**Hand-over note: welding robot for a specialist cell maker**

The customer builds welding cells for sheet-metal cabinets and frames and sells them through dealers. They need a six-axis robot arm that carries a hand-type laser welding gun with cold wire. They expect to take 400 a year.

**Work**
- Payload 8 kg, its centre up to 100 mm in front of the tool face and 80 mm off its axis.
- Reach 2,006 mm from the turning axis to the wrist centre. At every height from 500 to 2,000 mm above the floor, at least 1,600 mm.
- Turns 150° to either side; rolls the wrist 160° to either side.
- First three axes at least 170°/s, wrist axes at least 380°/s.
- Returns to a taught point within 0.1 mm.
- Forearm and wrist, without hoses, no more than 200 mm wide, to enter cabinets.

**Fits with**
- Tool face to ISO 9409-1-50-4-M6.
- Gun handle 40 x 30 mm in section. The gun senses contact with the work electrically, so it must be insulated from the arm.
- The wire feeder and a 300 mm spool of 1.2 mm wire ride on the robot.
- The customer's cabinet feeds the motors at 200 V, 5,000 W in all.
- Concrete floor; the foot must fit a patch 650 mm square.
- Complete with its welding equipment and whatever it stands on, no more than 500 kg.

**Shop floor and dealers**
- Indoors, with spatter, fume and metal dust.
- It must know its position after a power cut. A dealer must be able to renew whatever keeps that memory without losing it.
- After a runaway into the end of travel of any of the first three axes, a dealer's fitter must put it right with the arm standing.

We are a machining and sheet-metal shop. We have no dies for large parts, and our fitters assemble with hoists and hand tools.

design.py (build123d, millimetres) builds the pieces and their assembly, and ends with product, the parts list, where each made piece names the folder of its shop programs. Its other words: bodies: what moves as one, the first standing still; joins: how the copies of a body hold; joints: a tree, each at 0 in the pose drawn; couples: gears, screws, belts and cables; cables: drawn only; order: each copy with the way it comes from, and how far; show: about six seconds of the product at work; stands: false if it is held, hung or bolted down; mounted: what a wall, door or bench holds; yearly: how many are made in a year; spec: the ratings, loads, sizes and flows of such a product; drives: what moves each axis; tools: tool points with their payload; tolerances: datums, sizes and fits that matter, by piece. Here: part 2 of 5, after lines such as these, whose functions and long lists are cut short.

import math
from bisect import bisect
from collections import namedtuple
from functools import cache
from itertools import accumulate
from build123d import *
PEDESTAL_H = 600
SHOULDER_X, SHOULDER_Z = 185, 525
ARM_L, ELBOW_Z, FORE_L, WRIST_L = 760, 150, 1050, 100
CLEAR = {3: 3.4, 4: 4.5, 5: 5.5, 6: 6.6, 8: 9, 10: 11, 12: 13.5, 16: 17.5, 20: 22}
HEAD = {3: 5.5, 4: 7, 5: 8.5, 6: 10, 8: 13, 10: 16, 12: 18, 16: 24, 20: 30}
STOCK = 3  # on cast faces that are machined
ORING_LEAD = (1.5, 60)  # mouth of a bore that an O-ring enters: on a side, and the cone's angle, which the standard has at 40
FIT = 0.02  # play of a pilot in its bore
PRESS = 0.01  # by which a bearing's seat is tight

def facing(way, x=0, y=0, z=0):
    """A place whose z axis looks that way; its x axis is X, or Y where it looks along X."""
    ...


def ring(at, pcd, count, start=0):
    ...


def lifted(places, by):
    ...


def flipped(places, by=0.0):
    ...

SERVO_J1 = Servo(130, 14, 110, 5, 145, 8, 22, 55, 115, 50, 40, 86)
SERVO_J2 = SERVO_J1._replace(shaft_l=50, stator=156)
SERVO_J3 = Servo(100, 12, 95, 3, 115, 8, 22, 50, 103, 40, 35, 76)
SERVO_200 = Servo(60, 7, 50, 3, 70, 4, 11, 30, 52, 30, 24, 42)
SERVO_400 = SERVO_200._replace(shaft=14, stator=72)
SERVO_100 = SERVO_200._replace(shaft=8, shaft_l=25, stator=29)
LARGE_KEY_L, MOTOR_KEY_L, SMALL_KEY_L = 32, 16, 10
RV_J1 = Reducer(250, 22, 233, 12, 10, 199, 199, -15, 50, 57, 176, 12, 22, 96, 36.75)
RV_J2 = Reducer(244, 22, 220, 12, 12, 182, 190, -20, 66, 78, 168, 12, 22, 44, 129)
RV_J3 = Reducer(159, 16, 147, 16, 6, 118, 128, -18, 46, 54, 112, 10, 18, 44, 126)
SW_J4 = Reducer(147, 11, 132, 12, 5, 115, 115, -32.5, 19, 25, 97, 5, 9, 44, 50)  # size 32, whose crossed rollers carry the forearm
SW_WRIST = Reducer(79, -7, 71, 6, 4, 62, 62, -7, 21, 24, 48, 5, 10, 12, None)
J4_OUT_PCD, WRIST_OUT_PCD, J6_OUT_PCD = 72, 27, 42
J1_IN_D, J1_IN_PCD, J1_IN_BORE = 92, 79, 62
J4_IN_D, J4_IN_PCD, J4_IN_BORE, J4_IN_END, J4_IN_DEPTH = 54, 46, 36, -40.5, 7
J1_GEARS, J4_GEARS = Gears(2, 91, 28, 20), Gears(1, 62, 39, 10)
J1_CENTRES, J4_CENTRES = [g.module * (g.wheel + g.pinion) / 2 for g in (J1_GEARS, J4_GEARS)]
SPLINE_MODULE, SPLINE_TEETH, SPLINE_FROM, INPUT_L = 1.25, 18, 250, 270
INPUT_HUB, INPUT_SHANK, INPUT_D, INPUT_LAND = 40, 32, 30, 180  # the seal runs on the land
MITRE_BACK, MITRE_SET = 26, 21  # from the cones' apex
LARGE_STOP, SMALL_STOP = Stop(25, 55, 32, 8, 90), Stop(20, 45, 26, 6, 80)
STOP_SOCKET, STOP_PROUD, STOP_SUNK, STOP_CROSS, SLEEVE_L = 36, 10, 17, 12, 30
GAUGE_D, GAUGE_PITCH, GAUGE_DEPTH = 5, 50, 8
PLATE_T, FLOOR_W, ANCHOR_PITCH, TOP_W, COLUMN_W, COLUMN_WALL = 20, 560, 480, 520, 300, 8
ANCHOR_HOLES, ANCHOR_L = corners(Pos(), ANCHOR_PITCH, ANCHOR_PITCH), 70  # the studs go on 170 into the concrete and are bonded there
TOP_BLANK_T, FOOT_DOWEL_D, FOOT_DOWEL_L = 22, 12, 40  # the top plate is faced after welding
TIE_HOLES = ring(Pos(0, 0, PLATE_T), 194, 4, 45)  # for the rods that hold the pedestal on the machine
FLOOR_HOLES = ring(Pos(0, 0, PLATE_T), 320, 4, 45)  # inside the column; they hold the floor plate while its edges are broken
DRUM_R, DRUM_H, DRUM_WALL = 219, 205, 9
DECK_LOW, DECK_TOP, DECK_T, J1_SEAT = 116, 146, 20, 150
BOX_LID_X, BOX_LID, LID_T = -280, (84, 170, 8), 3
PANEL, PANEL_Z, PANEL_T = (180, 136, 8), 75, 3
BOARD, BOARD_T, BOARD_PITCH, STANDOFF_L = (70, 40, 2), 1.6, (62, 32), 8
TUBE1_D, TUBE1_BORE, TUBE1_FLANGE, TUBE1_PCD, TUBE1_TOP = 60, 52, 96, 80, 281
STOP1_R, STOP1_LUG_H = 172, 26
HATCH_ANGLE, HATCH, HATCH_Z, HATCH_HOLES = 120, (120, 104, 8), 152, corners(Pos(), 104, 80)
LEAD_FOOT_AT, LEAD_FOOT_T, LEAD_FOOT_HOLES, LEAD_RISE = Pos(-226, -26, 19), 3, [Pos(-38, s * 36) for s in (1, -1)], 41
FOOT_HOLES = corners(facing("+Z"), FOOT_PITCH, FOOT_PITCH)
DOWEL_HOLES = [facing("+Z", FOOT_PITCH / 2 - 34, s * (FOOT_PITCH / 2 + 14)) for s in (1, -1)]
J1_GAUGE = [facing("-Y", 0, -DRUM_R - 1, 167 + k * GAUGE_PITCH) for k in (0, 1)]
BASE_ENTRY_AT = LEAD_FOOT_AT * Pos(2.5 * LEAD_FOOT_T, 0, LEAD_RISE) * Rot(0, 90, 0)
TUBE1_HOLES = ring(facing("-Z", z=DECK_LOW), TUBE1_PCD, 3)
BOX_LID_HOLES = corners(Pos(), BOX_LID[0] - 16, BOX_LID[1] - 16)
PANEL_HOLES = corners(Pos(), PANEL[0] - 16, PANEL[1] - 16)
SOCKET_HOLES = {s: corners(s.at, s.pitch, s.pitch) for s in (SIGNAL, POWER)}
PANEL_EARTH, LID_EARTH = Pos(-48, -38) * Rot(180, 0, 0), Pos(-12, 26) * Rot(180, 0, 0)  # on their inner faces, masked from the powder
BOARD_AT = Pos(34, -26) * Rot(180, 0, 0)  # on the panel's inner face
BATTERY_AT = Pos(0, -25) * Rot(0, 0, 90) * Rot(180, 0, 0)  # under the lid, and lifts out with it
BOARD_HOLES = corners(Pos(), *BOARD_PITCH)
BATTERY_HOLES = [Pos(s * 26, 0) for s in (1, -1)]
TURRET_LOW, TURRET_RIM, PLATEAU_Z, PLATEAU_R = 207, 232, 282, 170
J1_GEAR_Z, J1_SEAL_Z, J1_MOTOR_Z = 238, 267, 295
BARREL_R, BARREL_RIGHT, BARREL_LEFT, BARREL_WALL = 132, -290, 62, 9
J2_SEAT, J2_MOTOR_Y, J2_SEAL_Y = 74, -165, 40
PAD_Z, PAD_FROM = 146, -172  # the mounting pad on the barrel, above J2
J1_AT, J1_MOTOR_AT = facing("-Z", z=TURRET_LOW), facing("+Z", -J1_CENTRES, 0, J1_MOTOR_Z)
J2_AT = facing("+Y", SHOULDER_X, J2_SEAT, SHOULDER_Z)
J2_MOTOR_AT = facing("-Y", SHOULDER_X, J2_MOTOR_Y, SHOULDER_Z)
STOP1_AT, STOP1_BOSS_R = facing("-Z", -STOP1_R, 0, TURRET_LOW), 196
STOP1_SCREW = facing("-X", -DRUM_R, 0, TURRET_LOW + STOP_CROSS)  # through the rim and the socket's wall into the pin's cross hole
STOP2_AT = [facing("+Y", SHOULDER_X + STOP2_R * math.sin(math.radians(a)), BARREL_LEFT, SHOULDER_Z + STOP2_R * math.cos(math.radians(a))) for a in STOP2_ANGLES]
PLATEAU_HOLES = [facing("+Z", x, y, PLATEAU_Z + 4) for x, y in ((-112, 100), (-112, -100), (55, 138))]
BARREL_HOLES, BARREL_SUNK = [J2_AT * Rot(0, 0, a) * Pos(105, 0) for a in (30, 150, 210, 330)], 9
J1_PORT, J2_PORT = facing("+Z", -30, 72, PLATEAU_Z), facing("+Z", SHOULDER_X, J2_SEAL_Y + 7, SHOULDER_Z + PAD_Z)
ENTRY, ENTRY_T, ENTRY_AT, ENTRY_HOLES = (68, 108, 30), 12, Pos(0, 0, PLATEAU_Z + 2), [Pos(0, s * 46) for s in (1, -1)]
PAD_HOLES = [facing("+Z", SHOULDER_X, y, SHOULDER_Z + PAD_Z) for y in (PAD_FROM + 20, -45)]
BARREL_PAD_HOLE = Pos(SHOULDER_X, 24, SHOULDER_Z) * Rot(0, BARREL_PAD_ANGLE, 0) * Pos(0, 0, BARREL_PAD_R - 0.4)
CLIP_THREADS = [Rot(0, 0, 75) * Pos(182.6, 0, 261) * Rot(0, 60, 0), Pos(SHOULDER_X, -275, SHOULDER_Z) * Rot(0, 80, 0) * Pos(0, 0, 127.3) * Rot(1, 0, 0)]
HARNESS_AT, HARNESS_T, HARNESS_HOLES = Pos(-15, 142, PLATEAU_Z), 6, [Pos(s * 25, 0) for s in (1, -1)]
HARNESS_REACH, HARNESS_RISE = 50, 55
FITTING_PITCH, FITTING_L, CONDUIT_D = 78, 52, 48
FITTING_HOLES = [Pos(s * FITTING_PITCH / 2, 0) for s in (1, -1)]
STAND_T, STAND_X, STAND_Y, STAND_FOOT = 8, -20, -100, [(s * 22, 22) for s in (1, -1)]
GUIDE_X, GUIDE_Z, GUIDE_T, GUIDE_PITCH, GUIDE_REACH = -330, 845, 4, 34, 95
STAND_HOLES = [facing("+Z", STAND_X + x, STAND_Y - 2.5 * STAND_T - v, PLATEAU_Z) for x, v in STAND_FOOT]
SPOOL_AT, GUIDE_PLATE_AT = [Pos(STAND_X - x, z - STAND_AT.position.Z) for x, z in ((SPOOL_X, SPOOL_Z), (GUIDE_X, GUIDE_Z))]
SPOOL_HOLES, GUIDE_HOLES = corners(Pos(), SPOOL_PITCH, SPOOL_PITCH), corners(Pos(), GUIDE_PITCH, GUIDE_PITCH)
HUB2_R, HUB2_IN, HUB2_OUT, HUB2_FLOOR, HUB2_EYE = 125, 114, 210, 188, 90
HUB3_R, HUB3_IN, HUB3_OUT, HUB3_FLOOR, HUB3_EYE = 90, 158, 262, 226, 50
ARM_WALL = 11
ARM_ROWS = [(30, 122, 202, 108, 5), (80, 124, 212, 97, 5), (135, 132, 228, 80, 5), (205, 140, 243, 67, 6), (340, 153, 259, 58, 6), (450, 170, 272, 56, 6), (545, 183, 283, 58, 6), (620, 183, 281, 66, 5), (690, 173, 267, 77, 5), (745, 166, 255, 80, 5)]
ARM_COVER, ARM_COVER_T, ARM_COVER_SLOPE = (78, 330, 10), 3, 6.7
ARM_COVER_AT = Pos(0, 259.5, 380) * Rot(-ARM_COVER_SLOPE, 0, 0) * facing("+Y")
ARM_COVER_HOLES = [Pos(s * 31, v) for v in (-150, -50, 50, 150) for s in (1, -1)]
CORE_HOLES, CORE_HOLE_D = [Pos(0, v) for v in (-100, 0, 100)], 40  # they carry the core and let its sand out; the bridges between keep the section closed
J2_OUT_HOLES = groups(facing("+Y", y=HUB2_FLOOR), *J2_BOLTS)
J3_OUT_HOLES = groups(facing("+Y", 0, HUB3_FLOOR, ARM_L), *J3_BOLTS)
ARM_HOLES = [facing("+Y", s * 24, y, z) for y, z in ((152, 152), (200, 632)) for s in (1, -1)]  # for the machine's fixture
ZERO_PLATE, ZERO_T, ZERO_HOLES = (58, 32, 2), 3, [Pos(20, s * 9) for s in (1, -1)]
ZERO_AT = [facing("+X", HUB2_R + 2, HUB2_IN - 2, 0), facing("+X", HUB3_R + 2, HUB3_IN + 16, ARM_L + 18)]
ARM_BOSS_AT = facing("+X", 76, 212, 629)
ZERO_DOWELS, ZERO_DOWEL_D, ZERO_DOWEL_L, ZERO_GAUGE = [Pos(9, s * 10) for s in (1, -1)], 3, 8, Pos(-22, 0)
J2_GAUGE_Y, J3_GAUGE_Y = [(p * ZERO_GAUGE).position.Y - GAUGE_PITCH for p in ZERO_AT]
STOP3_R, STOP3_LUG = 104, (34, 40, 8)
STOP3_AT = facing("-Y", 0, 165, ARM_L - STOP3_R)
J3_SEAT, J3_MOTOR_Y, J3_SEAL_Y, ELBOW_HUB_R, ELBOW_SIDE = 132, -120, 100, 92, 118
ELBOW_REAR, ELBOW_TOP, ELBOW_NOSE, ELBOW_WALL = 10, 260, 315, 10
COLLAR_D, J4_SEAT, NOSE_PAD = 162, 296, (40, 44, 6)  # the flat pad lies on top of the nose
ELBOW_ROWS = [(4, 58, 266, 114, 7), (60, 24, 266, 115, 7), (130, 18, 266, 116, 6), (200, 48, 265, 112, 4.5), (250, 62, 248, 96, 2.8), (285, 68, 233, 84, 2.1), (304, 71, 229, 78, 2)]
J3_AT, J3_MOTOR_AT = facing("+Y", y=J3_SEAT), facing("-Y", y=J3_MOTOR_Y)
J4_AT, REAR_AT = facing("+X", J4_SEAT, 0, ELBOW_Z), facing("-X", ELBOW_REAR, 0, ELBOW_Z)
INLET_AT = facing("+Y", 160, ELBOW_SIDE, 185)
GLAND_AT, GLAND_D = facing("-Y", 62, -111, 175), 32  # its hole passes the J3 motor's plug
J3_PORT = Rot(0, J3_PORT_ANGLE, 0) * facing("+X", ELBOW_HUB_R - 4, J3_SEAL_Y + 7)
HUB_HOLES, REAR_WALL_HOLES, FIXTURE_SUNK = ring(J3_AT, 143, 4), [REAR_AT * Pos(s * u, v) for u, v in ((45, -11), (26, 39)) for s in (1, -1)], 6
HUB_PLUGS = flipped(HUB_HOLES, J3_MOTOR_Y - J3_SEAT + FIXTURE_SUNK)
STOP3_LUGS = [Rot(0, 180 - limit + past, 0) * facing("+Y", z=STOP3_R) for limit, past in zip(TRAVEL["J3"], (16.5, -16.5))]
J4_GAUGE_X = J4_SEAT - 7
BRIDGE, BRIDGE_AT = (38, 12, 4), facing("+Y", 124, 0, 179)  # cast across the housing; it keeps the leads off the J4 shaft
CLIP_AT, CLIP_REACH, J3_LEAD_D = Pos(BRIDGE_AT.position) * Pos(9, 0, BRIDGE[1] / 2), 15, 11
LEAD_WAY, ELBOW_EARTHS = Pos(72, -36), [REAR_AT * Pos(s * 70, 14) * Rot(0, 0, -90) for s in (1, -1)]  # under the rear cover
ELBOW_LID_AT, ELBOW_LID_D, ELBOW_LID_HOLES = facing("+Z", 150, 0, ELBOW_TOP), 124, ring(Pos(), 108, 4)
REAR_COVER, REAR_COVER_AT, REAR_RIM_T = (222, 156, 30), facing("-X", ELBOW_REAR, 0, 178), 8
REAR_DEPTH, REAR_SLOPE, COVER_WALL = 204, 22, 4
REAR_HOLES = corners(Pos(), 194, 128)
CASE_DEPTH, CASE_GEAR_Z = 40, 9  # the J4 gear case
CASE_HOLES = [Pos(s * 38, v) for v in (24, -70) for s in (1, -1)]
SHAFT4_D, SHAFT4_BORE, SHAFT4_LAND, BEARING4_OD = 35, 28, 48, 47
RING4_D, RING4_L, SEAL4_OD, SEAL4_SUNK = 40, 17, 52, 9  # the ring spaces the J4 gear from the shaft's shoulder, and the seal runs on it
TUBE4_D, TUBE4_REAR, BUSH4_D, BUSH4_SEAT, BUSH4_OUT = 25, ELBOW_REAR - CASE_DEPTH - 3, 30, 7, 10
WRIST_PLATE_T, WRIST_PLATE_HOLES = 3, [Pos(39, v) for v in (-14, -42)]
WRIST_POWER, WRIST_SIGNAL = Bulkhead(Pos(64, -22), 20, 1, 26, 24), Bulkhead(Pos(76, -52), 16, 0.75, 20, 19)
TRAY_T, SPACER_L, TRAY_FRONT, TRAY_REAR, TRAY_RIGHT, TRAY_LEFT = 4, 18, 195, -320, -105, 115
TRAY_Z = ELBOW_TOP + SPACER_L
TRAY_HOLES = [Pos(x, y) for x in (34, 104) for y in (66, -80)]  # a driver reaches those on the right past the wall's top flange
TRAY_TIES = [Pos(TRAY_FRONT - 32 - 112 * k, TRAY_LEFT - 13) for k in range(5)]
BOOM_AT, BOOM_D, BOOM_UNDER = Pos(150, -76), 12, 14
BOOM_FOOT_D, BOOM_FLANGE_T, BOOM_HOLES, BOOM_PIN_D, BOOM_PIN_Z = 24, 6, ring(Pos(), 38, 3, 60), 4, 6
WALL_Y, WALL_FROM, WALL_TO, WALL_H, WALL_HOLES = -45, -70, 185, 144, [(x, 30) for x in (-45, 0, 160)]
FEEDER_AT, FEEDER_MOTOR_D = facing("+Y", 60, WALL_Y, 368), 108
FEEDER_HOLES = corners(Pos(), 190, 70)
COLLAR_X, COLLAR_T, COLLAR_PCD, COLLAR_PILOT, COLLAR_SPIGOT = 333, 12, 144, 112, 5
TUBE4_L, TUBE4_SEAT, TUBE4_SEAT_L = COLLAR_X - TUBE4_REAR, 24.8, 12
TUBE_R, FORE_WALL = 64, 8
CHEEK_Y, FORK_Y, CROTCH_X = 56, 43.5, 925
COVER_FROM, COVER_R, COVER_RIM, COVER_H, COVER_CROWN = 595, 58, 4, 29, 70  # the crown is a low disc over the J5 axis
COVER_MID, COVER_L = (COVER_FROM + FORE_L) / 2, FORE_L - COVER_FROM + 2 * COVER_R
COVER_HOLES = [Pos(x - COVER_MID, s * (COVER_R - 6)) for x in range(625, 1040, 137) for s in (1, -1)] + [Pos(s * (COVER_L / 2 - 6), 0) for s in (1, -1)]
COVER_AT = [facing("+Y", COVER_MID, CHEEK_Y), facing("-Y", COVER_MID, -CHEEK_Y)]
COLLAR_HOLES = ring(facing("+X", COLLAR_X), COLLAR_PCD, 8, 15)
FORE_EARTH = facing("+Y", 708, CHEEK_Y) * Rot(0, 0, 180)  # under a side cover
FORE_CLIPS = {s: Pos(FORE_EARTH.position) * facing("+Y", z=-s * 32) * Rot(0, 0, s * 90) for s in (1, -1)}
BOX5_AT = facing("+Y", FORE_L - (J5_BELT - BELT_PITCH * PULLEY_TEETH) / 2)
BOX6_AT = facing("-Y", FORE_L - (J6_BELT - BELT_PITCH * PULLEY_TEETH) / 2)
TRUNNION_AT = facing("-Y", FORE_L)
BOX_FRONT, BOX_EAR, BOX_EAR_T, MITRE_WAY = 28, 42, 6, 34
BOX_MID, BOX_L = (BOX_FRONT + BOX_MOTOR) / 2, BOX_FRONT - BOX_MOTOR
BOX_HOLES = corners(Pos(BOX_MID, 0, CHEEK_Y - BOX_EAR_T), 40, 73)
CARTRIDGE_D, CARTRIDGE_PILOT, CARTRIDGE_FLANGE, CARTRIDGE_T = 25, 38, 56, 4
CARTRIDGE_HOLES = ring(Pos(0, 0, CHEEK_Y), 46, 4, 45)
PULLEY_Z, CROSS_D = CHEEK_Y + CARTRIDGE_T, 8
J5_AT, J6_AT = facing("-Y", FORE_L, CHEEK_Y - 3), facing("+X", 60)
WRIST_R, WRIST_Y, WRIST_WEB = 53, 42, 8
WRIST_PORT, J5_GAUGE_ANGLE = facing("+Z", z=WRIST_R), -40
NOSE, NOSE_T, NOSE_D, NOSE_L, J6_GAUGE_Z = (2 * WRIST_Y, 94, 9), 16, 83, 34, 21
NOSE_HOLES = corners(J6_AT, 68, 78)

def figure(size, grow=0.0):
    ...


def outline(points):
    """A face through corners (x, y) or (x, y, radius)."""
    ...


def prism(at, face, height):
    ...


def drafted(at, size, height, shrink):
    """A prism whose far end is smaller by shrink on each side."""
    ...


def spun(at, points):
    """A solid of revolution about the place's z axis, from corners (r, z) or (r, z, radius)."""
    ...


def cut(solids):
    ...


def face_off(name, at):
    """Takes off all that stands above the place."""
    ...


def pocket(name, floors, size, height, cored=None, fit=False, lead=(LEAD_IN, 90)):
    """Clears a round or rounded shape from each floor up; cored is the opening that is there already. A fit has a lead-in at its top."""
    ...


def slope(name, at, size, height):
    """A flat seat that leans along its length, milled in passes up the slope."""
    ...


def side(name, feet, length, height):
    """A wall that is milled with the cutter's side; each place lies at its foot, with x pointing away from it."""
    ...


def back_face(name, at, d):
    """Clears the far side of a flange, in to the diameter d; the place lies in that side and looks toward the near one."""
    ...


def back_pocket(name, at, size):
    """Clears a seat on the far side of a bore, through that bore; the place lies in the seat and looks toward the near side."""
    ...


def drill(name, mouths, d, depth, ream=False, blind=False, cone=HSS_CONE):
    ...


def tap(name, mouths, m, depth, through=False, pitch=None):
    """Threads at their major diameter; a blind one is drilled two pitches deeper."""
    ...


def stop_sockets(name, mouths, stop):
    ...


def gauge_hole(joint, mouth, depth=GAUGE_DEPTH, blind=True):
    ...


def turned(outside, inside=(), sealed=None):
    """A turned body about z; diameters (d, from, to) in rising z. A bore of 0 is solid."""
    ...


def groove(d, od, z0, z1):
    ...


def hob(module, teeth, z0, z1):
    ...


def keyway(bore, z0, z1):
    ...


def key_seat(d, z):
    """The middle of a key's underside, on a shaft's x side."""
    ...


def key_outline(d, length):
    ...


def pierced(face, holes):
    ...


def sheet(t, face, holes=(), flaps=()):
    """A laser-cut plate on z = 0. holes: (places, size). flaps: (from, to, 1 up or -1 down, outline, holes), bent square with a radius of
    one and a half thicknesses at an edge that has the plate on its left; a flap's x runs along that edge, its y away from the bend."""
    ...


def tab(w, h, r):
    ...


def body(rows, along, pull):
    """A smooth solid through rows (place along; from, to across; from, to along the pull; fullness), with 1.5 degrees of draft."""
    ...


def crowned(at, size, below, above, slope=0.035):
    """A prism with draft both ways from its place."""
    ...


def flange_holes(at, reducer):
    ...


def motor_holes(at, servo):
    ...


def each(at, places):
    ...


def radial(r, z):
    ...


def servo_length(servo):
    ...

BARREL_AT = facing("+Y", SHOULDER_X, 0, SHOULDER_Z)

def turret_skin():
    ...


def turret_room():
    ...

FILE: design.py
def make_turret():
    with BuildPart() as turret:
        add(turret_skin())
        add(turret_room(), mode=Mode.SUBTRACT)
        tap("fixture threads", PLATEAU_HOLES, 8, 20, through=True)
        drill("fixture counterbores", BARREL_HOLES, 18, BARREL_SUNK, blind=True)
        drill("fixture holes", BARREL_HOLES, 7, J2_SEAT - J2_SEAL_Y + 20)
        drill("far fixture holes", flipped(BARREL_HOLES, J2_MOTOR_Y - STOCK - J2_SEAT), 7, 22)
        face_off("underside", J1_AT)
        pocket("J1 reducer pilot", J1_AT * Pos(0, 0, RV_J1.low - 2), RV_J1.spigot, 2 - RV_J1.low, cored=RV_J1.spigot - 8, fit=True, lead=ORING_LEAD)
        pocket("ceiling", facing("-Z", z=J1_SEAL_Z), 100, 5, cored=58)
        pocket("J1 seal's seat", facing("-Z", z=J1_SEAL_Z + 8), 80, 8, cored=58, fit=True)
        pocket("guard tube's way", facing("-Z", z=PLATEAU_Z + 6), TUBE1_D + 5, 14, cored=58)
        tap("J1 case bolts", flange_holes(J1_AT, RV_J1), 10, 20)
        drill("J1 stop socket", [STOP1_AT], LARGE_STOP.d, STOP_SOCKET, ream=True, blind=True)
        drill("J1 stop screw's way", [STOP1_SCREW], CLEAR[6], 12)
        tap("J1 stop screw", [STOP1_SCREW * Pos(0, 0, STOP1_BOSS_R - DRUM_R)], 6, STOP1_BOSS_R - STOP1_R - 11, through=True)
        pocket("J1 motor seat", J1_MOTOR_AT, (164, 164, 12), 6, cored=58)
        pocket("J1 motor pilot", J1_MOTOR_AT * Pos(0, 0, -6), SERVO_J1.pilot, 6, cored=58, fit=True)
        pocket("J1 pinion's room", facing("+Z", -J1_CENTRES, 0, J1_GEAR_Z - 2), 68, J1_MOTOR_Z - J1_GEAR_Z - 4, cored=58)
        tap("J1 motor screws", motor_holes(J1_MOTOR_AT, SERVO_J1), 8, 16)
        pocket("bracket seats", [HARNESS_AT * Pos(0, 12), facing("+Z", STAND_X, STAND_Y - 44, PLATEAU_Z)], (84, 100, 12), 5)
        pocket("grease inlet's seat", J1_PORT, 30, 6)
        back_pocket("cable entry's seat", ENTRY_AT * Rot(180, 0, 0), (ENTRY[0] + 2, ENTRY[1] + 2, ENTRY[2] + 2))
        tap("cable entry screws", each(ENTRY_AT, ENTRY_HOLES), 5, 10)
        tap("bracket screws", each(HARNESS_AT, HARNESS_HOLES) + STAND_HOLES, 8, 16, through=True)
        face_off("mounting pad", PAD_HOLES[0])
        pocket("pad's spot face", PAD_HOLES[1] * Pos(0, 0, -1), 28, 1)
        tap("pad holes", PAD_HOLES, 12, 16)
        tap("front pad's hole", [BARREL_PAD_HOLE], 6, 8)
        tap("clip threads", CLIP_THREADS, 8, 12, through=True)
        tap("J2 grease inlet", [J2_PORT], 10, 10, pitch=1)
        drill("J2 grease way", [J2_PORT], 8, PAD_Z - 80)
        tap("J1 grease inlet", [J1_PORT], 10, 19, through=True, pitch=1)
        pocket("J2 reducer seat", J2_AT, RV_J2.od + 6, 5, cored=RV_J2.spigot - 8)
        pocket("J2 reducer pilot", J2_AT * Pos(0, 0, J2_SEAL_Y - J2_SEAT), RV_J2.spigot, J2_SEAT - J2_SEAL_Y, cored=34, fit=True, lead=ORING_LEAD)
        pocket("J2 seal's seat", BARREL_AT * Pos(0, 0, J2_SEAL_Y - 7), 47, 7, cored=34, fit=True)
        tap("J2 case bolts", flange_holes(J2_AT, RV_J2), 12, 22)
        pocket("J2 stop seats", STOP2_AT, 52, 5)
        stop_sockets("J2 stop", STOP2_AT, LARGE_STOP)
        pocket("J2 motor seat", J2_MOTOR_AT, 184, 5, cored=78)
        pocket("J2 motor pilot", J2_MOTOR_AT * Pos(0, 0, -6), SERVO_J2.pilot, 6, cored=78, fit=True)
        tap("J2 motor screws", motor_holes(J2_MOTOR_AT, SERVO_J2), 8, 15, through=True)
        gauge_hole("J1", J1_GAUGE[1], 13, blind=False)
        gauge_hole("J2", facing("+X", SHOULDER_X + BARREL_R, J2_GAUGE_Y, SHOULDER_Z))
    return turret.part


HUB2_AT, HUB3_AT = facing("+Y"), facing("+Y", z=ARM_L)


@cache
def arm_skin():
    with BuildPart() as skin:
        add(body([(z, y0, y1, -half, half, n) for z, y0, y1, half, n in ARM_ROWS], "+Z", "-X"))
        for at, r, y0, y1 in ((HUB2_AT, HUB2_R, HUB2_IN, HUB2_OUT), (HUB3_AT, HUB3_R, HUB3_IN, HUB3_OUT)):
            add(spun(at, [(0, y0 - 3), (r, y0 + 1, 5), (r, y1 - 1, 7), (0, y1 + 3)]))
        add([crowned(facing("+X", 0, y, z), size, 18, 18) for y, z, size in ((122, 147, (50, 46, 8)), (132, 134, (40, 56, 8)))])  # J2 stop lug and its root
        add(crowned(facing("+X", *(STOP3_AT * Pos(0, 2, -16)).position), (32, 38, 6), 24, 24))  # boss of the J3 stop
        add([drafted(p * Pos(18, 0, -24), (30, 40, 5), 24 + STOCK, 1) for p in ZERO_AT])
        add(drafted(ARM_BOSS_AT * Pos(0, 0, -30), (40, 40, 8), 30 + STOCK, 2))
    return skin.part


@cache
def arm_room():
    with BuildPart() as room:
        add(body([(z, y0 + ARM_WALL, y1 - 18, ARM_WALL - half, half - ARM_WALL, n) for z, y0, y1, half, n in [(140, 133, 229, 78, 5), *ARM_ROWS[3:-2], (660, 178, 274, 72, 5)]], "+Z", "-X"))
        add([prism(p, CORE_HOLE_D, 70) for p in lifted(each(ARM_COVER_AT, CORE_HOLES), -30)])
        cut([prism(STOP3_AT, (44, 34, 16), -STOP_SOCKET - 28)])
        for at, unit, seat, floor, eye, r, tail in ((HUB2_AT, RV_J2, J2_SEAT, HUB2_FLOOR, HUB2_EYE / 2, 102, -170), (HUB3_AT, RV_J3, J3_SEAT, HUB3_FLOOR, HUB3_EYE / 2, 74, 150)):
            inner, step = unit.body / 2 + 6, seat + unit.out - 5 - STOCK
            add(spun(at, [(0, seat - 15), (inner, seat - 15), (inner, step, 3), (eye, step), (eye, floor + STOCK), (r - 1, floor + STOCK, 5), (r + 2, floor + 100), (0, floor + 100)]))
            add(prism(at * Pos(0, 0, floor + 9), outline([(-0.6 * r, 0), (0.6 * r, 0), (34, tail, 28), (-34, tail, 28)]), 90))
    return room.part


def make_lower_arm():
    with BuildPart() as arm:
        add(arm_skin())
        add(arm_room(), mode=Mode.SUBTRACT)
        drill("fixture holes", ARM_HOLES, 7, 24)
        for joint, z, unit, seat, holes, floor, eye, d in (("J2", 0, RV_J2, J2_SEAT, J2_OUT_HOLES, HUB2_FLOOR, HUB2_EYE, 174), ("J3", ARM_L, RV_J3, J3_SEAT, J3_OUT_HOLES, HUB3_FLOOR, HUB3_EYE, 116)):
            face = facing("-Y", 0, seat + unit.out, z)
            pocket(f"{joint} pilot's rim", face * Pos(0, 0, 5), unit.body + 4, 5, cored=eye)
            pocket(f"{joint} output pilot", face, unit.out_d, 5, cored=eye, fit=True)
            pocket(f"{joint} bolt seat", facing("+Y", 0, floor, z), d, 5, cored=eye)
            drill(f"{joint} output bolts", holes, CLEAR[unit.out_screw], floor - seat - unit.out)
        pads = [*(p * Pos(18, 0) for p in ZERO_AT), ARM_BOSS_AT]
        side("pads", [facing("-Y", *(p.position + (0, 23, 0))) for p in pads], 60, 46)
        tap("zero plate screws", [p * h for p in ZERO_AT for h in ZERO_HOLES], 5, 9)
        drill("zero plate dowels", [p * h for p in ZERO_AT for h in ZERO_DOWELS], ZERO_DOWEL_D, ZERO_DOWEL_L - ZERO_T + 1, ream=True, blind=True)
        stop_sockets("J3 stop", [STOP3_AT], SMALL_STOP)
        tap("lifting thread", [ARM_BOSS_AT], 10, 28, through=True)
        slope("cover seat", ARM_COVER_AT * Pos(0, 20), (150, 500, 10), 6)
        tap("cover screws", each(ARM_COVER_AT, ARM_COVER_HOLES), 5, 9)
    return arm.part


@cache
def elbow_skin():
    with BuildPart() as skin:
        add(body([(x, z0, z1, -half, half, n) for x, z0, z1, half, n in ELBOW_ROWS], "+X", "-Y"))
        add(prism(facing("+X", J4_SEAT - 12, 0, ELBOW_Z), COLLAR_D + 4, 40))
        add(crowned(facing("+Y", (ELBOW_REAR + ELBOW_NOSE) / 2), (ELBOW_NOSE - ELBOW_REAR + 9, 1000, 8), 240, 240, 0.018), mode=Mode.INTERSECT)
        r, right, left = ELBOW_HUB_R, J3_MOTOR_Y - STOCK, J3_SEAT + STOCK
        add(spun(facing("+Y"), [(0, right), (r - 0.5, right), (r + 2, 0), (r - 0.5, ELBOW_SIDE + 1, 3), (83, ELBOW_SIDE + 1), (82.5, left), (0, left)]))
        add(crowned(facing("+Y", ELBOW_NOSE - 22, 0, ELBOW_Z + 66), NOSE_PAD, 18, 48))
        add(drafted(INLET_AT * Pos(0, 0, -50), (118, 92, 45), 50 + STOCK, 4))
        add([crowned(p, STOP3_LUG, 20, left, 0.018) for p in STOP3_LUGS])
    return skin.part


@cache
def elbow_room():
    w = ELBOW_WALL
    with BuildPart() as room:
        rows = [(ELBOW_REAR + 16, 46, 266, 114, 7), *ELBOW_ROWS[1:-2], (274, 72, 232, 84, 2.2)]
        add(body([(x, z0 + w + 2, min(z1 - w - 2, ELBOW_TOP - 16), w + 2 - half, half - w - 2, min(n, 5)) for x, z0, z1, half, n in rows], "+X", "-Y"))
        bore, hub = RV_J3.spigot / 2 - STOCK, ELBOW_HUB_R - w
        add(spun(facing("+Y"), [(0, J3_MOTOR_Y - 35), (30, J3_MOTOR_Y - 35), (30, J3_MOTOR_Y + 15), (hub, J3_MOTOR_Y + 15, 8), (hub, J3_SEAL_Y - 14, 8), (18, J3_SEAL_Y - 14), (18, J3_SEAL_Y + STOCK), (bore, J3_SEAL_Y + STOCK), (bore, J3_SEAT + 35), (0, J3_SEAT + 35)]))
        add(spun(J4_AT, [(0, -40), (SW_J4.spigot / 2 - STOCK, -40), (SW_J4.spigot / 2 - STOCK, STOCK), (SW_J4.od / 2 - 2, STOCK), (SW_J4.od / 2 - 2, 54), (0, 54)]))
        add(prism(ELBOW_LID_AT * Pos(0, 0, -30), 88, 60))
        add(prism(REAR_AT * LEAD_WAY * Pos(0, 0, -30), 46, 60))
        cut([prism(BRIDGE_AT * Pos(0, 0, -ELBOW_SIDE), BRIDGE, 2 * ELBOW_SIDE)])
    return room.part


def make_elbow_housing():
    with BuildPart() as housing:
        add(elbow_skin())
        add(elbow_room(), mode=Mode.SUBTRACT)
        drill("fixture counterbores", HUB_HOLES + lifted(HUB_PLUGS, FIXTURE_SUNK) + REAR_WALL_HOLES, 15, FIXTURE_SUNK, blind=True)
        drill("fixture holes", HUB_HOLES, 7, J3_SEAT - J3_SEAL_Y + 20)
        drill("rear fixture holes", REAR_WALL_HOLES, 7, 20)
        tap("plugged fixture holes", HUB_PLUGS, 8, 12, through=True, pitch=1)
        face_off("J3 reducer seat", J3_AT)
        pocket("J3 reducer pilot", facing("+Y", y=J3_SEAL_Y), RV_J3.spigot, J3_SEAT - J3_SEAL_Y, cored=34, fit=True, lead=ORING_LEAD)
        pocket("J3 seal's seat", facing("+Y", y=J3_SEAL_Y - 7), 47, 7, cored=34, fit=True)
        tap("J3 case bolts", flange_holes(J3_AT, RV_J3), 6, 16)
        pocket("conduit seat", INLET_AT, (120, 96, 45), 5)
        pocket("conduit's way", INLET_AT * Pos(0, 0, -26), CONDUIT_D + 4, 26)
        tap("conduit screws", each(INLET_AT, FITTING_HOLES), 6, 10)
        face_off("J3 motor seat", J3_MOTOR_AT)
        pocket("J3 motor pilot", J3_MOTOR_AT * Pos(0, 0, -4), SERVO_J3.pilot, 4, cored=58, fit=True)
        tap("J3 motor screws", motor_holes(J3_MOTOR_AT, SERVO_J3), 8, 15, through=True)
        pocket("gland's seat", GLAND_AT, 44, 8)
        tap("gland", [GLAND_AT], GLAND_D, 12, through=True, pitch=1.5)
        face_off("nose", facing("+X", ELBOW_NOSE))
        pocket("J4 reducer seat", J4_AT, SW_J4.od + 2, ELBOW_NOSE - J4_SEAT, cored=SW_J4.spigot - 8)
        pocket("J4 reducer pilot", J4_AT * Pos(0, 0, -30), SW_J4.spigot, 30, cored=SW_J4.spigot - 8, fit=True)
        tap("J4 case screws", flange_holes(J4_AT, SW_J4), SW_J4.screw, 12)
        pocket("rear face", REAR_COVER_AT * Pos(0, -8), (250, 180, 12), 5)
        pocket("J4 seal's seat", REAR_AT * Pos(0, 0, -SEAL4_SUNK), SEAL4_OD, SEAL4_SUNK, fit=True)
        pocket("J4 shaft's way", REAR_AT * Pos(0, 0, -18), RING4_D + 5, 18 - SEAL4_SUNK)
        tap("gear case screws", each(REAR_AT, CASE_HOLES), 5, 16, through=True)
        tap("rear cover screws", each(REAR_COVER_AT, REAR_HOLES), 5, 11)
        tap("earth screws", ELBOW_EARTHS, 6, 16, through=True)
        pocket("grease inlet's seat", J3_PORT, 18, 6)
        tap("J3 grease inlet", [J3_PORT], 10, 10, pitch=1)
        drill("J3 grease way", [J3_PORT], 8, 36)
        face_off("top", ELBOW_LID_AT)
        tap("lid screws", each(ELBOW_LID_AT, ELBOW_LID_HOLES), 4, 9)
        tap("feeder screws", each(Pos(0, 0, ELBOW_TOP), TRAY_HOLES), 8, 15)
        tap("lead clip's screw", [CLIP_AT], 5, BRIDGE[1], through=True)
        gauge_hole("J3", facing("-Z", ZERO_AT[1].position.Z - ARM_L, J3_GAUGE_Y, -ELBOW_HUB_R), GAUGE_DEPTH + 2)
        gauge_hole("J4", facing("-Z", J4_GAUGE_X, 0, ELBOW_Z - COLLAR_D / 2 - 2))
    return housing.part


def rear_cup(inset, z0):
    w, h, _ = REAR_COVER
    cup = drafted(Pos(0, 0, z0), (w - 3 - 2 * inset, h - 3 - 2 * inset, 66 - inset), 260, 9)
    cup = cup.split(Plane(Pos(0, 0, REAR_DEPTH) * Rot(REAR_SLOPE, 0, 0) * Pos(0, 0, -inset)), Keep.BOTTOM)
    return cup.fillet(16 - inset, cup.faces().sort_by(Axis.Z)[-1].edges())


@cache
def rear_cover_skin():
    with BuildPart() as skin:
        add(drafted(Pos(0, 0, -2), REAR_COVER, REAR_RIM_T + 2, 0.4))
        add(rear_cup(0, 0))
    return skin.part


@cache
def rear_cover_room():
    return rear_cup(COVER_WALL, -20)


def make_rear_cover():
    with BuildPart() as cover:
        add(rear_cover_skin())
        add(rear_cover_room(), mode=Mode.SUBTRACT)
        face_off("sealing rim", facing("-Z"))
        drill("screws", each(facing("-Z"), REAR_HOLES), CLEAR[5], REAR_RIM_T)
    return cover.part


def motor_window(box, servo):
    length = BOX_L + servo_length(servo) + 8
    return box * Pos(BOX_FRONT + 4 - length / 2, 0), length

MOTOR_WINDOWS = [motor_window(BOX5_AT, SERVO_200), motor_window(BOX6_AT, SERVO_100)]


@cache
def forearm_skin():
    with BuildPart() as skin:
        add(spun(facing("+X"), [(0, COLLAR_X), (TUBE_R, COLLAR_X), (TUBE_R - 1, 500, 300), (COVER_R - 1, COVER_FROM + 5), (0, COVER_FROM + 5)]))
        add(prism(facing("+X", COLLAR_X - 10), COLLAR_D, 40) & crowned(facing("+Y", COLLAR_X + COLLAR_T / 2), (COLLAR_T + 7, 400, 4), 100, 100, 0.018))
        add(crowned(facing("+Y", COVER_MID), (COVER_L + 6, 2 * COVER_R + 6, COVER_R + 3), CHEEK_Y + STOCK, CHEEK_Y + STOCK, 0.05))
    return skin.part


@cache
def forearm_room():
    with BuildPart() as room:
        add(spun(facing("+X"), [(0, COLLAR_X - 45), (COLLAR_PILOT / 2 - STOCK, COLLAR_X - 45), (COLLAR_PILOT / 2 - STOCK, COLLAR_X + 14), (TUBE_R - FORE_WALL, COLLAR_X + 30), (TUBE_R - FORE_WALL - 1, 500), (39, 550), (39, 610), (0, 610)]))
        add(prism(facing("+X", COVER_FROM), (80, 2 * (COVER_R - FORE_WALL + 2), 14), CROTCH_X - FORE_WALL - COVER_FROM))
        add(prism(facing("+X", 490), (50, 2 * (COVER_R - FORE_WALL) + 3, 24), 115))
        add(prism(facing("+X", 510), (79, 84, 16), 92))
        add(prism(Pos(CROTCH_X + 115, 0, -85), (230, 2 * FORK_Y, 22), 170))
        add([prism(at * Pos(0, 0, 30), (length - 2 * STOCK, 57, 8), 55) for at, length in MOTOR_WINDOWS])
        add(prism(facing("+Y", 627, 30), (124, 60, 20), 55))  # to reach the motors' plugs
    return room.part


def make_forearm():
    with BuildPart() as arm:
        add(forearm_skin())
        add(forearm_room(), mode=Mode.SUBTRACT)
        face_off("collar", facing("-X", COLLAR_X))
        pocket("collar pilot", facing("-X", COLLAR_X + COLLAR_SPIGOT + 1), COLLAR_PILOT, COLLAR_SPIGOT + 1, cored=COLLAR_PILOT - 8, fit=True)
        back_face("collar screws' seat", facing("-X", COLLAR_X + COLLAR_T), 2 * TUBE_R + 1)
        drill("collar screws", [p * Rot(180, 0, 0) for p in COLLAR_HOLES], CLEAR[6], COLLAR_T)
        for cover, box, (window, length) in zip(COVER_AT, (BOX5_AT, BOX6_AT), MOTOR_WINDOWS):
            pocket("cover seat", cover * Pos(-2, 0), (COVER_L + 16, 2 * COVER_R + 12, COVER_R + 6), 8)
            pocket("motor window", window * Pos(0, 0, 38), (length, 63, 7), CHEEK_Y - 38, cored=(length - 8, 55, 8))
            pocket("bevel box seat", box * Pos(BOX_MID, 0, CHEEK_Y - BOX_EAR_T), (BOX_L + 8, 2 * BOX_EAR + 2, 7), BOX_EAR_T)
            tap("bevel box screws", each(box, BOX_HOLES), 4, 10, through=True)
            tap("cover screws", each(cover, COVER_HOLES), 4, 8)
        seat = J5_AT * Rot(180, 0, 0)
        pocket("J5 reducer seat", seat, SW_WRIST.od + 1, 3)
        pocket("J5 reducer pilot", facing("+Y", FORE_L, FORK_Y - 1), SW_WRIST.body, CHEEK_Y - FORK_Y - 2, fit=True)
        tap("J5 case screws", flange_holes(seat, SW_WRIST), 4, CHEEK_Y - 3 - FORK_Y, through=True)
        pocket("trunnion's bore", TRUNNION_AT * Pos(0, 0, FORK_Y - 1), CARTRIDGE_PILOT, CHEEK_Y - FORK_Y + 1, fit=True)
        tap("trunnion screws", each(TRUNNION_AT, CARTRIDGE_HOLES), 4, 9)
        tap("earth screw", [FORE_EARTH], 6, 11)
        tap("lead clips' screws", list(FORE_CLIPS.values()), 5, 16, through=True)
        gauge_hole("J4", facing("-Z", J4_GAUGE_X + GAUGE_PITCH, 0, -COLLAR_D / 2))
        gauge_hole("J5", Pos(FORE_L, 0) * Rot(0, J5_GAUGE_ANGLE + 90, 0) * facing("+Z", 0, GAUGE_PITCH, COVER_R + 1))
    return arm.part


def side_dome(inset, z0):
    r = COVER_R - 11 - inset + (COVER_RIM - z0) * 0.2
    height = COVER_H - inset - z0
    dome = drafted(Pos(0, 0, z0), (COVER_L - 2 * COVER_R + 2 * r, 2 * r, r), height, 0.2 * height)
    return dome.fillet(8 - inset, dome.faces().sort_by(Axis.Z)[-1].edges())


@cache
def side_cover_skin():
    with BuildPart() as skin:
        add(drafted(Pos(0, 0, -2), (COVER_L, 2 * COVER_R, COVER_R), COVER_RIM + 2, 0.3))
        add(side_dome(0, COVER_RIM - 1))
        add(drafted(Pos(FORE_L - COVER_MID, 0, COVER_H - 1), COVER_CROWN, 2.5, 3))
    return skin.part


@cache
def side_cover_room():
    return side_dome(COVER_WALL, -14)


def make_side_cover():
    with BuildPart() as cover:
        add(side_cover_skin())
        add(side_cover_room(), mode=Mode.SUBTRACT)
        face_off("sealing rim", facing("-Z"))
        drill("screws", [p * Rot(180, 0, 0) for p in COVER_HOLES], CLEAR[4], COVER_RIM)
    return cover.part


J5_OUT_AT = facing("+Y", y=J5_AT.position.Y - SW_WRIST.out)
J5_OUT_HOLES = ring(J5_OUT_AT, WRIST_OUT_PCD, 6)


@cache
def wrist_skin():
    half, front = WRIST_Y + 2, J6_AT.position.X + STOCK
    with BuildPart() as skin:
        add(spun(facing("+Y"), [(0, -half), (WRIST_R - 1.5, -half), (WRIST_R, 0), (WRIST_R - 1.5, half), (0, half)]))
        add(crowned(facing("+Y", front / 2 + 1), (front, NOSE[1] + 3, 4), half - 0.5, half - 0.5, 0.025))
    return skin.part


@cache
def wrist_room():
    web = J5_OUT_AT.position.Y - WRIST_WEB
    with BuildPart() as room:
        add(spun(facing("+Y"), [(0, -70), (15, -70), (15, -28), (34, -28, 6), (34, web - 2, 6), (0, web - 2)]))
        add(spun(facing("+X"), [(0, 20), (19, 20), (24, 48), (36, 50), (36, 90), (0, 90)]))
    return room.part


def make_wrist_body():
    web = J5_OUT_AT.position.Y - WRIST_WEB
    with BuildPart() as wrist:
        add(wrist_skin())
        add(wrist_room(), mode=Mode.SUBTRACT)
        face_off("reducer side", facing("+Y", y=WRIST_Y))
        pocket("J5 reducer's room", J5_OUT_AT * Pos(0, 0, 2), SW_WRIST.body + 3, WRIST_Y - web - WRIST_WEB - 2)
        pocket("J5 output pilot", J5_OUT_AT, SW_WRIST.out_d, 2, fit=True)
        drill("J5 output screws", J5_OUT_HOLES, CLEAR[SW_WRIST.out_screw], WRIST_WEB + 2)
        face_off("bearing side", facing("-Y", y=-WRIST_Y))
        pocket("bearing seat", facing("-Y", y=8 - WRIST_Y), 37 + FIT, 8, cored=28, fit=True)  # the outer ring floats; the J5 reducer holds the wrist along its axis
        pocket("trunnion's way", facing("-Y", y=-26), 36, 8, cored=28)
        pocket("screw seat", facing("-Y", y=web), 35.8, 3)
        face_off("nose seat", J6_AT)
        pocket("J6 reducer pilot", J6_AT * Pos(0, 0, -13), SW_WRIST.od, 13, cored=44, fit=True)
        tap("nose screws", NOSE_HOLES, 5, 11)
        drill("grease port's countersink", [WRIST_PORT], 18, 0.5, blind=True)
        tap("grease port", [WRIST_PORT], 10, WRIST_R - 33, through=True, pitch=1)
        gauge_hole("J5", Rot(0, J5_GAUGE_ANGLE, 0) * WRIST_PORT)
    return wrist.part


# ================================================================ pedestal
def make_floor_plate():
    with BuildPart() as plate:
        sheet(PLATE_T, (FLOOR_W, FLOOR_W, 30), [(ANCHOR_HOLES, CLEAR[20]), ([Pos()], 220)])
        drill("fixture holes", FLOOR_HOLES, 7, PLATE_T)
    return plate.part


def make_column():
    with BuildPart() as column:
        with BuildSketch():
            RectangleRounded(COLUMN_W, COLUMN_W, 2 * COLUMN_WALL)
            RectangleRounded(COLUMN_W - 2 * COLUMN_WALL, COLUMN_W - 2 * COLUMN_WALL, COLUMN_WALL, mode=Mode.SUBTRACT)
        extrude(amount=PEDESTAL_H - 2 * PLATE_T)
    return column.part


def make_top_plate():
    with BuildPart() as plate:
        sheet(TOP_BLANK_T, (TOP_W, TOP_W, 40), [([Pos()], 170)])
        drill("tie rods' counterbores", TIE_HOLES, 15, 6, blind=True)
        drill("tie rods", TIE_HOLES, 7, PLATE_T)
        face_off("robot's seat", Pos(0, 0, PLATE_T))
        drill("dowel holes", lifted(DOWEL_HOLES, PLATE_T), FOOT_DOWEL_D, PLATE_T, ream=True)
        tap("foot bolts", lifted(FOOT_HOLES, PLATE_T), 20, PLATE_T, through=True)
    return plate.part


# ================================================================ sheet metal
def make_box_lid():
    with BuildPart() as lid:
        sheet(LID_T, BOX_LID, [(BOX_LID_HOLES, CLEAR[5])])
        tap("battery screws", flipped(each(BATTERY_AT, BATTERY_HOLES), -LID_T), 3, LID_T, through=True)
        tap("earth screw", [LID_EARTH], 6, LID_T, through=True)
    return lid.part


def make_stop_hatch():
    with BuildPart() as hatch:
        sheet(LID_T, HATCH, [(HATCH_HOLES, CLEAR[5])])
    return hatch.part


def make_lead_bracket():
    """Its slot is open, so that the leads are laid into it with their plugs on."""
    half, ear, slot, middle = 44, ENTRY[1] / 2, 24, LEAD_RISE - 2.5 * LEAD_FOOT_T
    edge = [(half, 0), (half, 10), (ear, 20), (ear, middle + 14, 6), (slot, middle + 14, 3), (slot, middle - slot, 18)]
    upright = outline([(half + s * x, *rest) for s in (1, -1) for x, *rest in edge[::s]])
    with BuildPart() as bracket:
        sheet(LEAD_FOOT_T, outline([(-50, -half, 8), (0, -half), (0, half), (-50, half, 8)]), [(LEAD_FOOT_HOLES, CLEAR[6])], [((0, -half), (0, half), 1, upright, [])])
        tap("cable entry screws", each(LEAD_FOOT_AT.inverse() * BASE_ENTRY_AT, ENTRY_HOLES), 5, LEAD_FOOT_T, through=True)
    return bracket.part


def make_connector_panel():
    with BuildPart() as panel:
        sheet(PANEL_T, PANEL, [(PANEL_HOLES, CLEAR[5]), *[([s.at], s.d + 1) for s in SOCKET_HOLES], ([Pos(p.position) for p in each(BOARD_AT, BOARD_HOLES)], CLEAR[3])])
        for shell, holes in SOCKET_HOLES.items():
            tap("socket screws", lifted(holes, PANEL_T), shell.screw, PANEL_T, through=True)
        tap("earth screw", [PANEL_EARTH], 6, PANEL_T, through=True)
    return panel.part


def make_battery_board():
    with BuildPart() as board:
        add(prism(Pos(), pierced(BOARD, [(BOARD_HOLES, 3.2)]), BOARD_T))
    return board.part


OUTLET_AT = HARNESS_AT * facing("+Y", 0, HARNESS_REACH + 2.5 * HARNESS_T, 2.5 * HARNESS_T + HARNESS_RISE)


def make_harness_bracket():
    half, ear, top = 38, 14, HARNESS_RISE + 38
    upright = outline([(0, 0), (2 * half, 0), (2 * half, 12), (2 * half + ear, 26), (2 * half + ear, top, 16), (-ear, top, 16), (-ear, 26), (0, 12)])
    with BuildPart() as bracket:
        foot = outline([(-half, -16, 8), (half, -16, 8), (half, HARNESS_REACH), (-half, HARNESS_REACH)])
        sheet(HARNESS_T, foot, [(HARNESS_HOLES, CLEAR[8])], [((half, HARNESS_REACH), (-half, HARNESS_REACH), 1, upright, [([Pos(half, HARNESS_RISE)], CONDUIT_D + 4)])])
        tap("conduit screws", each(HARNESS_AT.inverse() * OUTLET_AT, FITTING_HOLES), 6, HARNESS_T, through=True)
    return bracket.part


def make_arm_cover():
    with BuildPart() as cover:
        sheet(ARM_COVER_T, ARM_COVER, [(ARM_COVER_HOLES, CLEAR[5])])
    return cover.part


@cache
def make_zero_plate():
    with BuildPart() as plate:
        sheet(ZERO_T, ZERO_PLATE, [(ZERO_HOLES, CLEAR[5])])
        drill("dowel holes", lifted(ZERO_DOWELS, ZERO_T), ZERO_DOWEL_D, ZERO_T, ream=True)
        gauge_hole("J2 or J3", ZERO_GAUGE * Pos(0, 0, ZERO_T), ZERO_T, blind=False)
    return plate.part


def make_wrist_socket_plate():
    edge = outline([(33, -48, 3), (52, -48, 6), (62, -66, 8), (90, -66, 12), (90, -44, 6), (80, -34, 6), (80, -6, 12), (33, -6, 3)])
    with BuildPart() as plate:
        sheet(WRIST_PLATE_T, edge, [(WRIST_PLATE_HOLES, CLEAR[4]), *[([s.at], s.thread + 0.4) for s in (WRIST_POWER, WRIST_SIGNAL)]])
    return plate.part


def make_elbow_lid():
    with BuildPart() as lid:
        sheet(LID_T, ELBOW_LID_D, [(ELBOW_LID_HOLES, CLEAR[4])])
    return lid.part


WALL_AT = facing("+Y", 0, WALL_Y - TRAY_T, TRAY_Z + 3.5 * TRAY_T) * Rot(0, 0, 180)  # x to the rear, y up
WALL_FEET = [Pos(x, WALL_Y + 1.5 * TRAY_T + v) for x, v in WALL_HOLES]
WIRE_Y, WIRE_Z = -8, 359  # the wire's line through the feeder


def make_feeder_tray():
    plate = outline([(TRAY_REAR, TRAY_RIGHT), (TRAY_FRONT - 35, TRAY_RIGHT, 20), (TRAY_FRONT, TRAY_RIGHT + 35, 20), (TRAY_FRONT, TRAY_LEFT, 10), (TRAY_REAR, TRAY_LEFT)])
    with BuildPart() as tray:
        sheet(TRAY_T, plate, [(TRAY_HOLES + TRAY_TIES, CLEAR[8]), ([BOOM_AT], BOOM_FOOT_D + 0.5), (WALL_FEET + each(BOOM_AT, BOOM_HOLES), CLEAR[6])], [((TRAY_REAR, TRAY_LEFT), (TRAY_REAR, TRAY_RIGHT), 1, tab(TRAY_LEFT - TRAY_RIGHT, 22, 5), [])])
    return tray.part


def make_feeder_wall():
    motor, low = Pos((WALL_AT.inverse() * FEEDER_AT).position) * Pos(0, 0, -TRAY_T), 14
    plate = outline([(-WALL_TO, 0), (-WALL_FROM, 0), (-WALL_FROM, WALL_H, 12), (-WALL_TO, WALL_H)])
    foot = ((-WALL_TO, 0), (-WALL_FROM, 0), 1, tab(WALL_TO - WALL_FROM, 62, 6), [([Pos(WALL_TO - x, v) for x, v in WALL_HOLES], CLEAR[6])])
    wire = Pos(WALL_AT.position.Z + WALL_H - WIRE_Z, WIRE_Y - WALL_Y - 1.5 * TRAY_T)
    front = ((-WALL_TO, WALL_H), (-WALL_TO, low), 1, outline([(0, 0), (WALL_H - low, 0), (WALL_H - low, 60, 6), (40, 60, 10), (0, 24, 6)]), [([wire], 22)])
    top = ((-WALL_FROM - 36, WALL_H), (12 - WALL_TO, WALL_H), -1, tab(WALL_TO - WALL_FROM - 48, 18, 5), [])
    with BuildPart() as wall:
        sheet(TRAY_T, plate, [([motor], FEEDER_MOTOR_D + 2), (each(motor, FEEDER_HOLES), CLEAR[6])], [top, foot, front])
    return wall.part


BOOM_MOVES = [(36, 46, 30), (252, 48, 60), (482, 0, 0)]  # feed, bend, radius


def make_cable_boom():
    at = Pos()
    with BuildPart() as boom:
        for feed, bend, radius in BOOM_MOVES:
            add(prism(at, BOOM_D, feed))
            at *= Pos(0, 0, feed)
            if bend:
                add(at * Solid.revolve(figure(BOOM_D), bend, Axis((radius, 0, 0), (0, 1, 0))))
                at *= Pos(radius, 0) * Rot(0, bend, 0) * Pos(-radius, 0)
        cut([prism(radial(-BOOM_D, BOOM_PIN_Z), BOOM_PIN_D, 2 * BOOM_D)])
    return boom.part


def make_spool_stand():
    (hx, hy, _), (gx, gy, _), half = SPOOL_AT.position, GUIDE_PLATE_AT.position, 34
    strip = outline([(-half, 0), (half, 0), (half, 40, 40), (hx + 50, hy - 10, 40), (gx + half, gy - 30, 40), (gx + half, gy + 30, 8), (gx - half, gy + 30, 8), (gx - half, gy - 10, 40), (hx - 46, hy + 22, 40), (-half, 62, 40)])
    foot = ((-half, 0), (half, 0), -1, tab(2 * half, 42, 8), [([Pos(half + x, v) for x, v in STAND_FOOT], CLEAR[8])])
    with BuildPart() as stand:
        sheet(STAND_T, strip, [(each(SPOOL_AT, SPOOL_HOLES) + each(GUIDE_PLATE_AT, GUIDE_HOLES), CLEAR[8]), ([SPOOL_AT], CLEAR[12])], [foot])
    return stand.part


GUIDE_TOP = 32
COUPLING_AT = facing("+Y", 0, GUIDE_TOP + 2.5 * GUIDE_T, -1.5 * GUIDE_T - GUIDE_REACH)


def make_guide_plate():
    half = 32
    with BuildPart() as plate:
        leg = outline([(-half, -30, 6), (half, -30, 6), (half, GUIDE_TOP), (-half, GUIDE_TOP)])
        sheet(GUIDE_T, leg, [(GUIDE_HOLES, CLEAR[8])], [((half, GUIDE_TOP), (-half, GUIDE_TOP), -1, tab(2 * half, GUIDE_REACH + 36, 20), [([Pos(half, GUIDE_REACH)], CLEAR[10])])])
    return plate.part


def make_j1_guard_tube():
    with BuildPart() as tube:
        turned([(TUBE1_FLANGE, DECK_LOW - 6, DECK_LOW), (TUBE1_D + 2 - FIT, DECK_LOW, J1_SEAT - 2), (TUBE1_D, J1_SEAT - 2, TUBE1_TOP)], [(TUBE1_BORE, DECK_LOW - 6, TUBE1_TOP)], sealed=TUBE1_TOP)
        drill("screws", lifted(TUBE1_HOLES, 6), CLEAR[5], 6)
    return tube.part


J1_GEAR_HOLES = ring(Pos(0, 0, 12), J1_IN_PCD, 6)


def make_j1_gear():
    m, teeth, _, w = J1_GEARS
    with BuildPart() as gear:
        turned([(J1_IN_D + 14, -8, 0), (m * (teeth + 2), 0, w)], [(J1_IN_D, -8, -4), (J1_IN_BORE, -4, 12), (156, 12, w)])
        drill("screws", J1_GEAR_HOLES, CLEAR[5], 20)
        hob(m, teeth, 0, w)
    return gear.part


def make_j1_pinion():
    m, _, teeth, w = J1_GEARS
    with BuildPart() as pinion:
        turned([(m * (teeth + 2), 0, w), (INPUT_HUB, w, w + 14)], [(SERVO_J1.shaft, 0, w + 14)])
        keyway(SERVO_J1.shaft, 0, w + 14)
        tap("set screw", [radial(INPUT_HUB / 2, w + 7)], 6, 9.5, through=True)
        hob(m, teeth, 0, w)
    return pinion.part


INPUT_FROM, INPUT_SET = 22, 36


@cache
def make_input_shaft():
    """Carries the J2 or J3 motor's torque to its reducer's input gear."""
    tip, neck = SPLINE_MODULE * (SPLINE_TEETH + 2), SPLINE_FROM - 14
    with BuildPart() as shaft:
        turned([(INPUT_HUB, INPUT_FROM, 70), (INPUT_SHANK, 70, INPUT_LAND), (INPUT_D, INPUT_LAND, neck), (tip, neck, INPUT_L)], [(SERVO_J2.shaft, INPUT_FROM, 60), (0, 60, INPUT_L)], sealed=neck)
        groove(19, tip, neck, SPLINE_FROM)
        keyway(SERVO_J2.shaft, INPUT_FROM, 52)
        tap("set screw", [radial(INPUT_HUB / 2, INPUT_SET)], 6, 9.5, through=True)
        hob(SPLINE_MODULE, SPLINE_TEETH, SPLINE_FROM, INPUT_L)
    return shaft.part


SHAFT4_REAR, SHAFT4_FLANGE = ELBOW_REAR - J4_SEAT - CASE_DEPTH + BUSH4_SEAT + 1, 4
GEAR4_HUB, GEAR4_SET, PINION4_HUB = 50, -4, 30
SHAFT4_HOLES = flipped(ring(Pos(), J4_IN_PCD, 6), J4_IN_END - SHAFT4_FLANGE)
SHAFT4_KEY = key_seat(SHAFT4_D, ELBOW_REAR - J4_SEAT - CASE_GEAR_Z - 1)


def make_j4_shaft():
    land, back = SHAFT4_REAR + SHAFT4_LAND, J4_IN_END - SHAFT4_FLANGE
    with BuildPart() as shaft:
        turned([(SHAFT4_D - FIT, SHAFT4_REAR, land), (SHAFT4_D + 3, land, back), (J4_IN_D + 6, back, J4_IN_END + 3)], [(SHAFT4_BORE, SHAFT4_REAR, J4_IN_END), (J4_IN_D + FIT, J4_IN_END, J4_IN_END + 3)])
        drill("screws", flipped(SHAFT4_HOLES, -SHAFT4_FLANGE), CLEAR[4], SHAFT4_FLANGE)
        pocket("key seat", SHAFT4_KEY, key_outline(SHAFT4_D, MOTOR_KEY_L), 2.5)
    return shaft.part


def make_j4_gear():
    m, teeth, _, w = J4_GEARS
    with BuildPart() as gear:
        turned([(GEAR4_HUB, -8, 0), (m * (teeth + 2), 0, w)], [(SHAFT4_D, -8, w)])
        keyway(SHAFT4_D, -8, w)
        tap("set screw", [radial(GEAR4_HUB / 2, GEAR4_SET)], 4, 7, through=True)
        hob(m, teeth, 0, w)
    return gear.part


def make_j4_pinion():
    m, _, teeth, w = J4_GEARS
    with BuildPart() as pinion:
        turned([(m * (teeth + 2), 0, w), (PINION4_HUB, w, w + 9)], [(SERVO_400.shaft, 0, w + 9)])
        keyway(SERVO_400.shaft, 0, w + 9)
        tap("set screw", [radial(PINION4_HUB / 2, w + 4.5)], 4, 7, through=True)
        hob(m, teeth, 0, w)
    return pinion.part


J4_FLANGE_HOLES = ring(Pos(0, 0, COLLAR_X + COLLAR_SPIGOT), J4_OUT_PCD, 12)


def make_j4_flange():
    back, face, front = ELBOW_NOSE + 2, J4_SEAT + SW_J4.out, COLLAR_X + COLLAR_SPIGOT
    with BuildPart() as flange:
        turned([(COLLAR_D, back, COLLAR_X), (COLLAR_PILOT - 0.08, COLLAR_X, front)], [(SW_J4.out_d, back, face), (TUBE4_SEAT + 2 * FIT, face, COLLAR_X), (TUBE4_D - 3, COLLAR_X, front)])
        drill("output screws", J4_FLANGE_HOLES, CLEAR[SW_J4.out_screw], front - face)
        tap("collar screws", each(facing("+X").inverse(), COLLAR_HOLES), 6, COLLAR_X - back, through=True)
    return flange.part


def make_j4_guard_tube():
    with BuildPart() as tube:
        with BuildSketch():
            Circle(TUBE4_D / 2)
            Circle(TUBE4_D / 2 - 1, mode=Mode.SUBTRACT)
        extrude(amount=TUBE4_L)
        with BuildSketch(Plane.XY.offset(TUBE4_L)):
            Circle(TUBE4_D)
            Circle(TUBE4_SEAT / 2, mode=Mode.SUBTRACT)
        extrude(amount=-TUBE4_SEAT_L, mode=Mode.SUBTRACT)
    return tube.part


def make_j4_tube_bush():
    """Carries the guard tube's rear end, and keeps the leads off its edge."""
    with BuildPart() as bush:
        turned([(BUSH4_D + 0.08, -BUSH4_SEAT, 0), (BUSH4_D + 6, 0, BUSH4_OUT)], [(TUBE4_D + 0.3, -BUSH4_SEAT, 4), (TUBE4_D - 3, 4, BUSH4_OUT)])
    return bush.part


@cache
def make_stop_pin(stop):
    sunk = stop.length - STOP_SUNK
    with BuildPart() as pin:
        turned([(stop.d - 2 * FIT, -STOP_SOCKET, STOP_PROUD), (stop.d - 1, STOP_PROUD, stop.length)], [(CLEAR[stop.screw], -STOP_SOCKET, sunk), (HEAD[stop.screw] + 1, sunk, stop.length)])
        if stop == LARGE_STOP:  # for J1's cross screw; it lies on the axis about which the pin bends
            drill("cross hole", [radial(stop.d / 2, -STOP_CROSS)], CLEAR[6], stop.d)
    return pin.part


def make_boom_foot():
    """The boom's plain shank stands in it, and its flange spreads the moment on the tray."""
    top = TRAY_T + BOOM_FLANGE_T
    with BuildPart() as foot:
        turned([(BOOM_FOOT_D, -BOOM_UNDER, TRAY_T), (50, TRAY_T, top), (BOOM_FOOT_D, top, top + 8)], [(BOOM_D + 0.05, -BOOM_UNDER, top + 8)])
        drill("screws", lifted(BOOM_HOLES, top), CLEAR[6], BOOM_FLANGE_T)
        drill("cross pin", [radial(BOOM_FOOT_D / 2, BOOM_PIN_Z - BOOM_UNDER)], BOOM_PIN_D, BOOM_FOOT_D)
    return foot.part


@cache
def make_bearing_cartridge():
    """Holds a cross shaft; in the fork it is also the wrist's second trunnion."""
    with BuildPart() as cartridge:
        outside = [(CARTRIDGE_D + PRESS, MITRE_BACK, WRIST_Y), (28.5, WRIST_Y, WRIST_Y + 2), (CARTRIDGE_PILOT - FIT, WRIST_Y + 2, CHEEK_Y), (CARTRIDGE_FLANGE, CHEEK_Y, PULLEY_Z)]
        turned(outside, [(16 - PRESS, MITRE_BACK, MITRE_BACK + 5), (13.5, MITRE_BACK + 5, PULLEY_Z - 5), (16 - PRESS, PULLEY_Z - 5, PULLEY_Z)])
        drill("screws", lifted(CARTRIDGE_HOLES, CARTRIDGE_T), CLEAR[4], CARTRIDGE_T)
    return cartridge.part


CROSS_KEYS = [key_seat(CROSS_D, z) for z in (MITRE_SET - 1, PULLEY_Z + 6)]


@cache
def make_cross_shaft():
    with BuildPart() as shaft:
        turned([(CROSS_D - FIT, 10, PULLEY_Z + 18)])
        pocket("key seats", CROSS_KEYS, key_outline(CROSS_D, SMALL_KEY_L), 2.5)
    return shaft.part


FLANGE_SEAT = 6
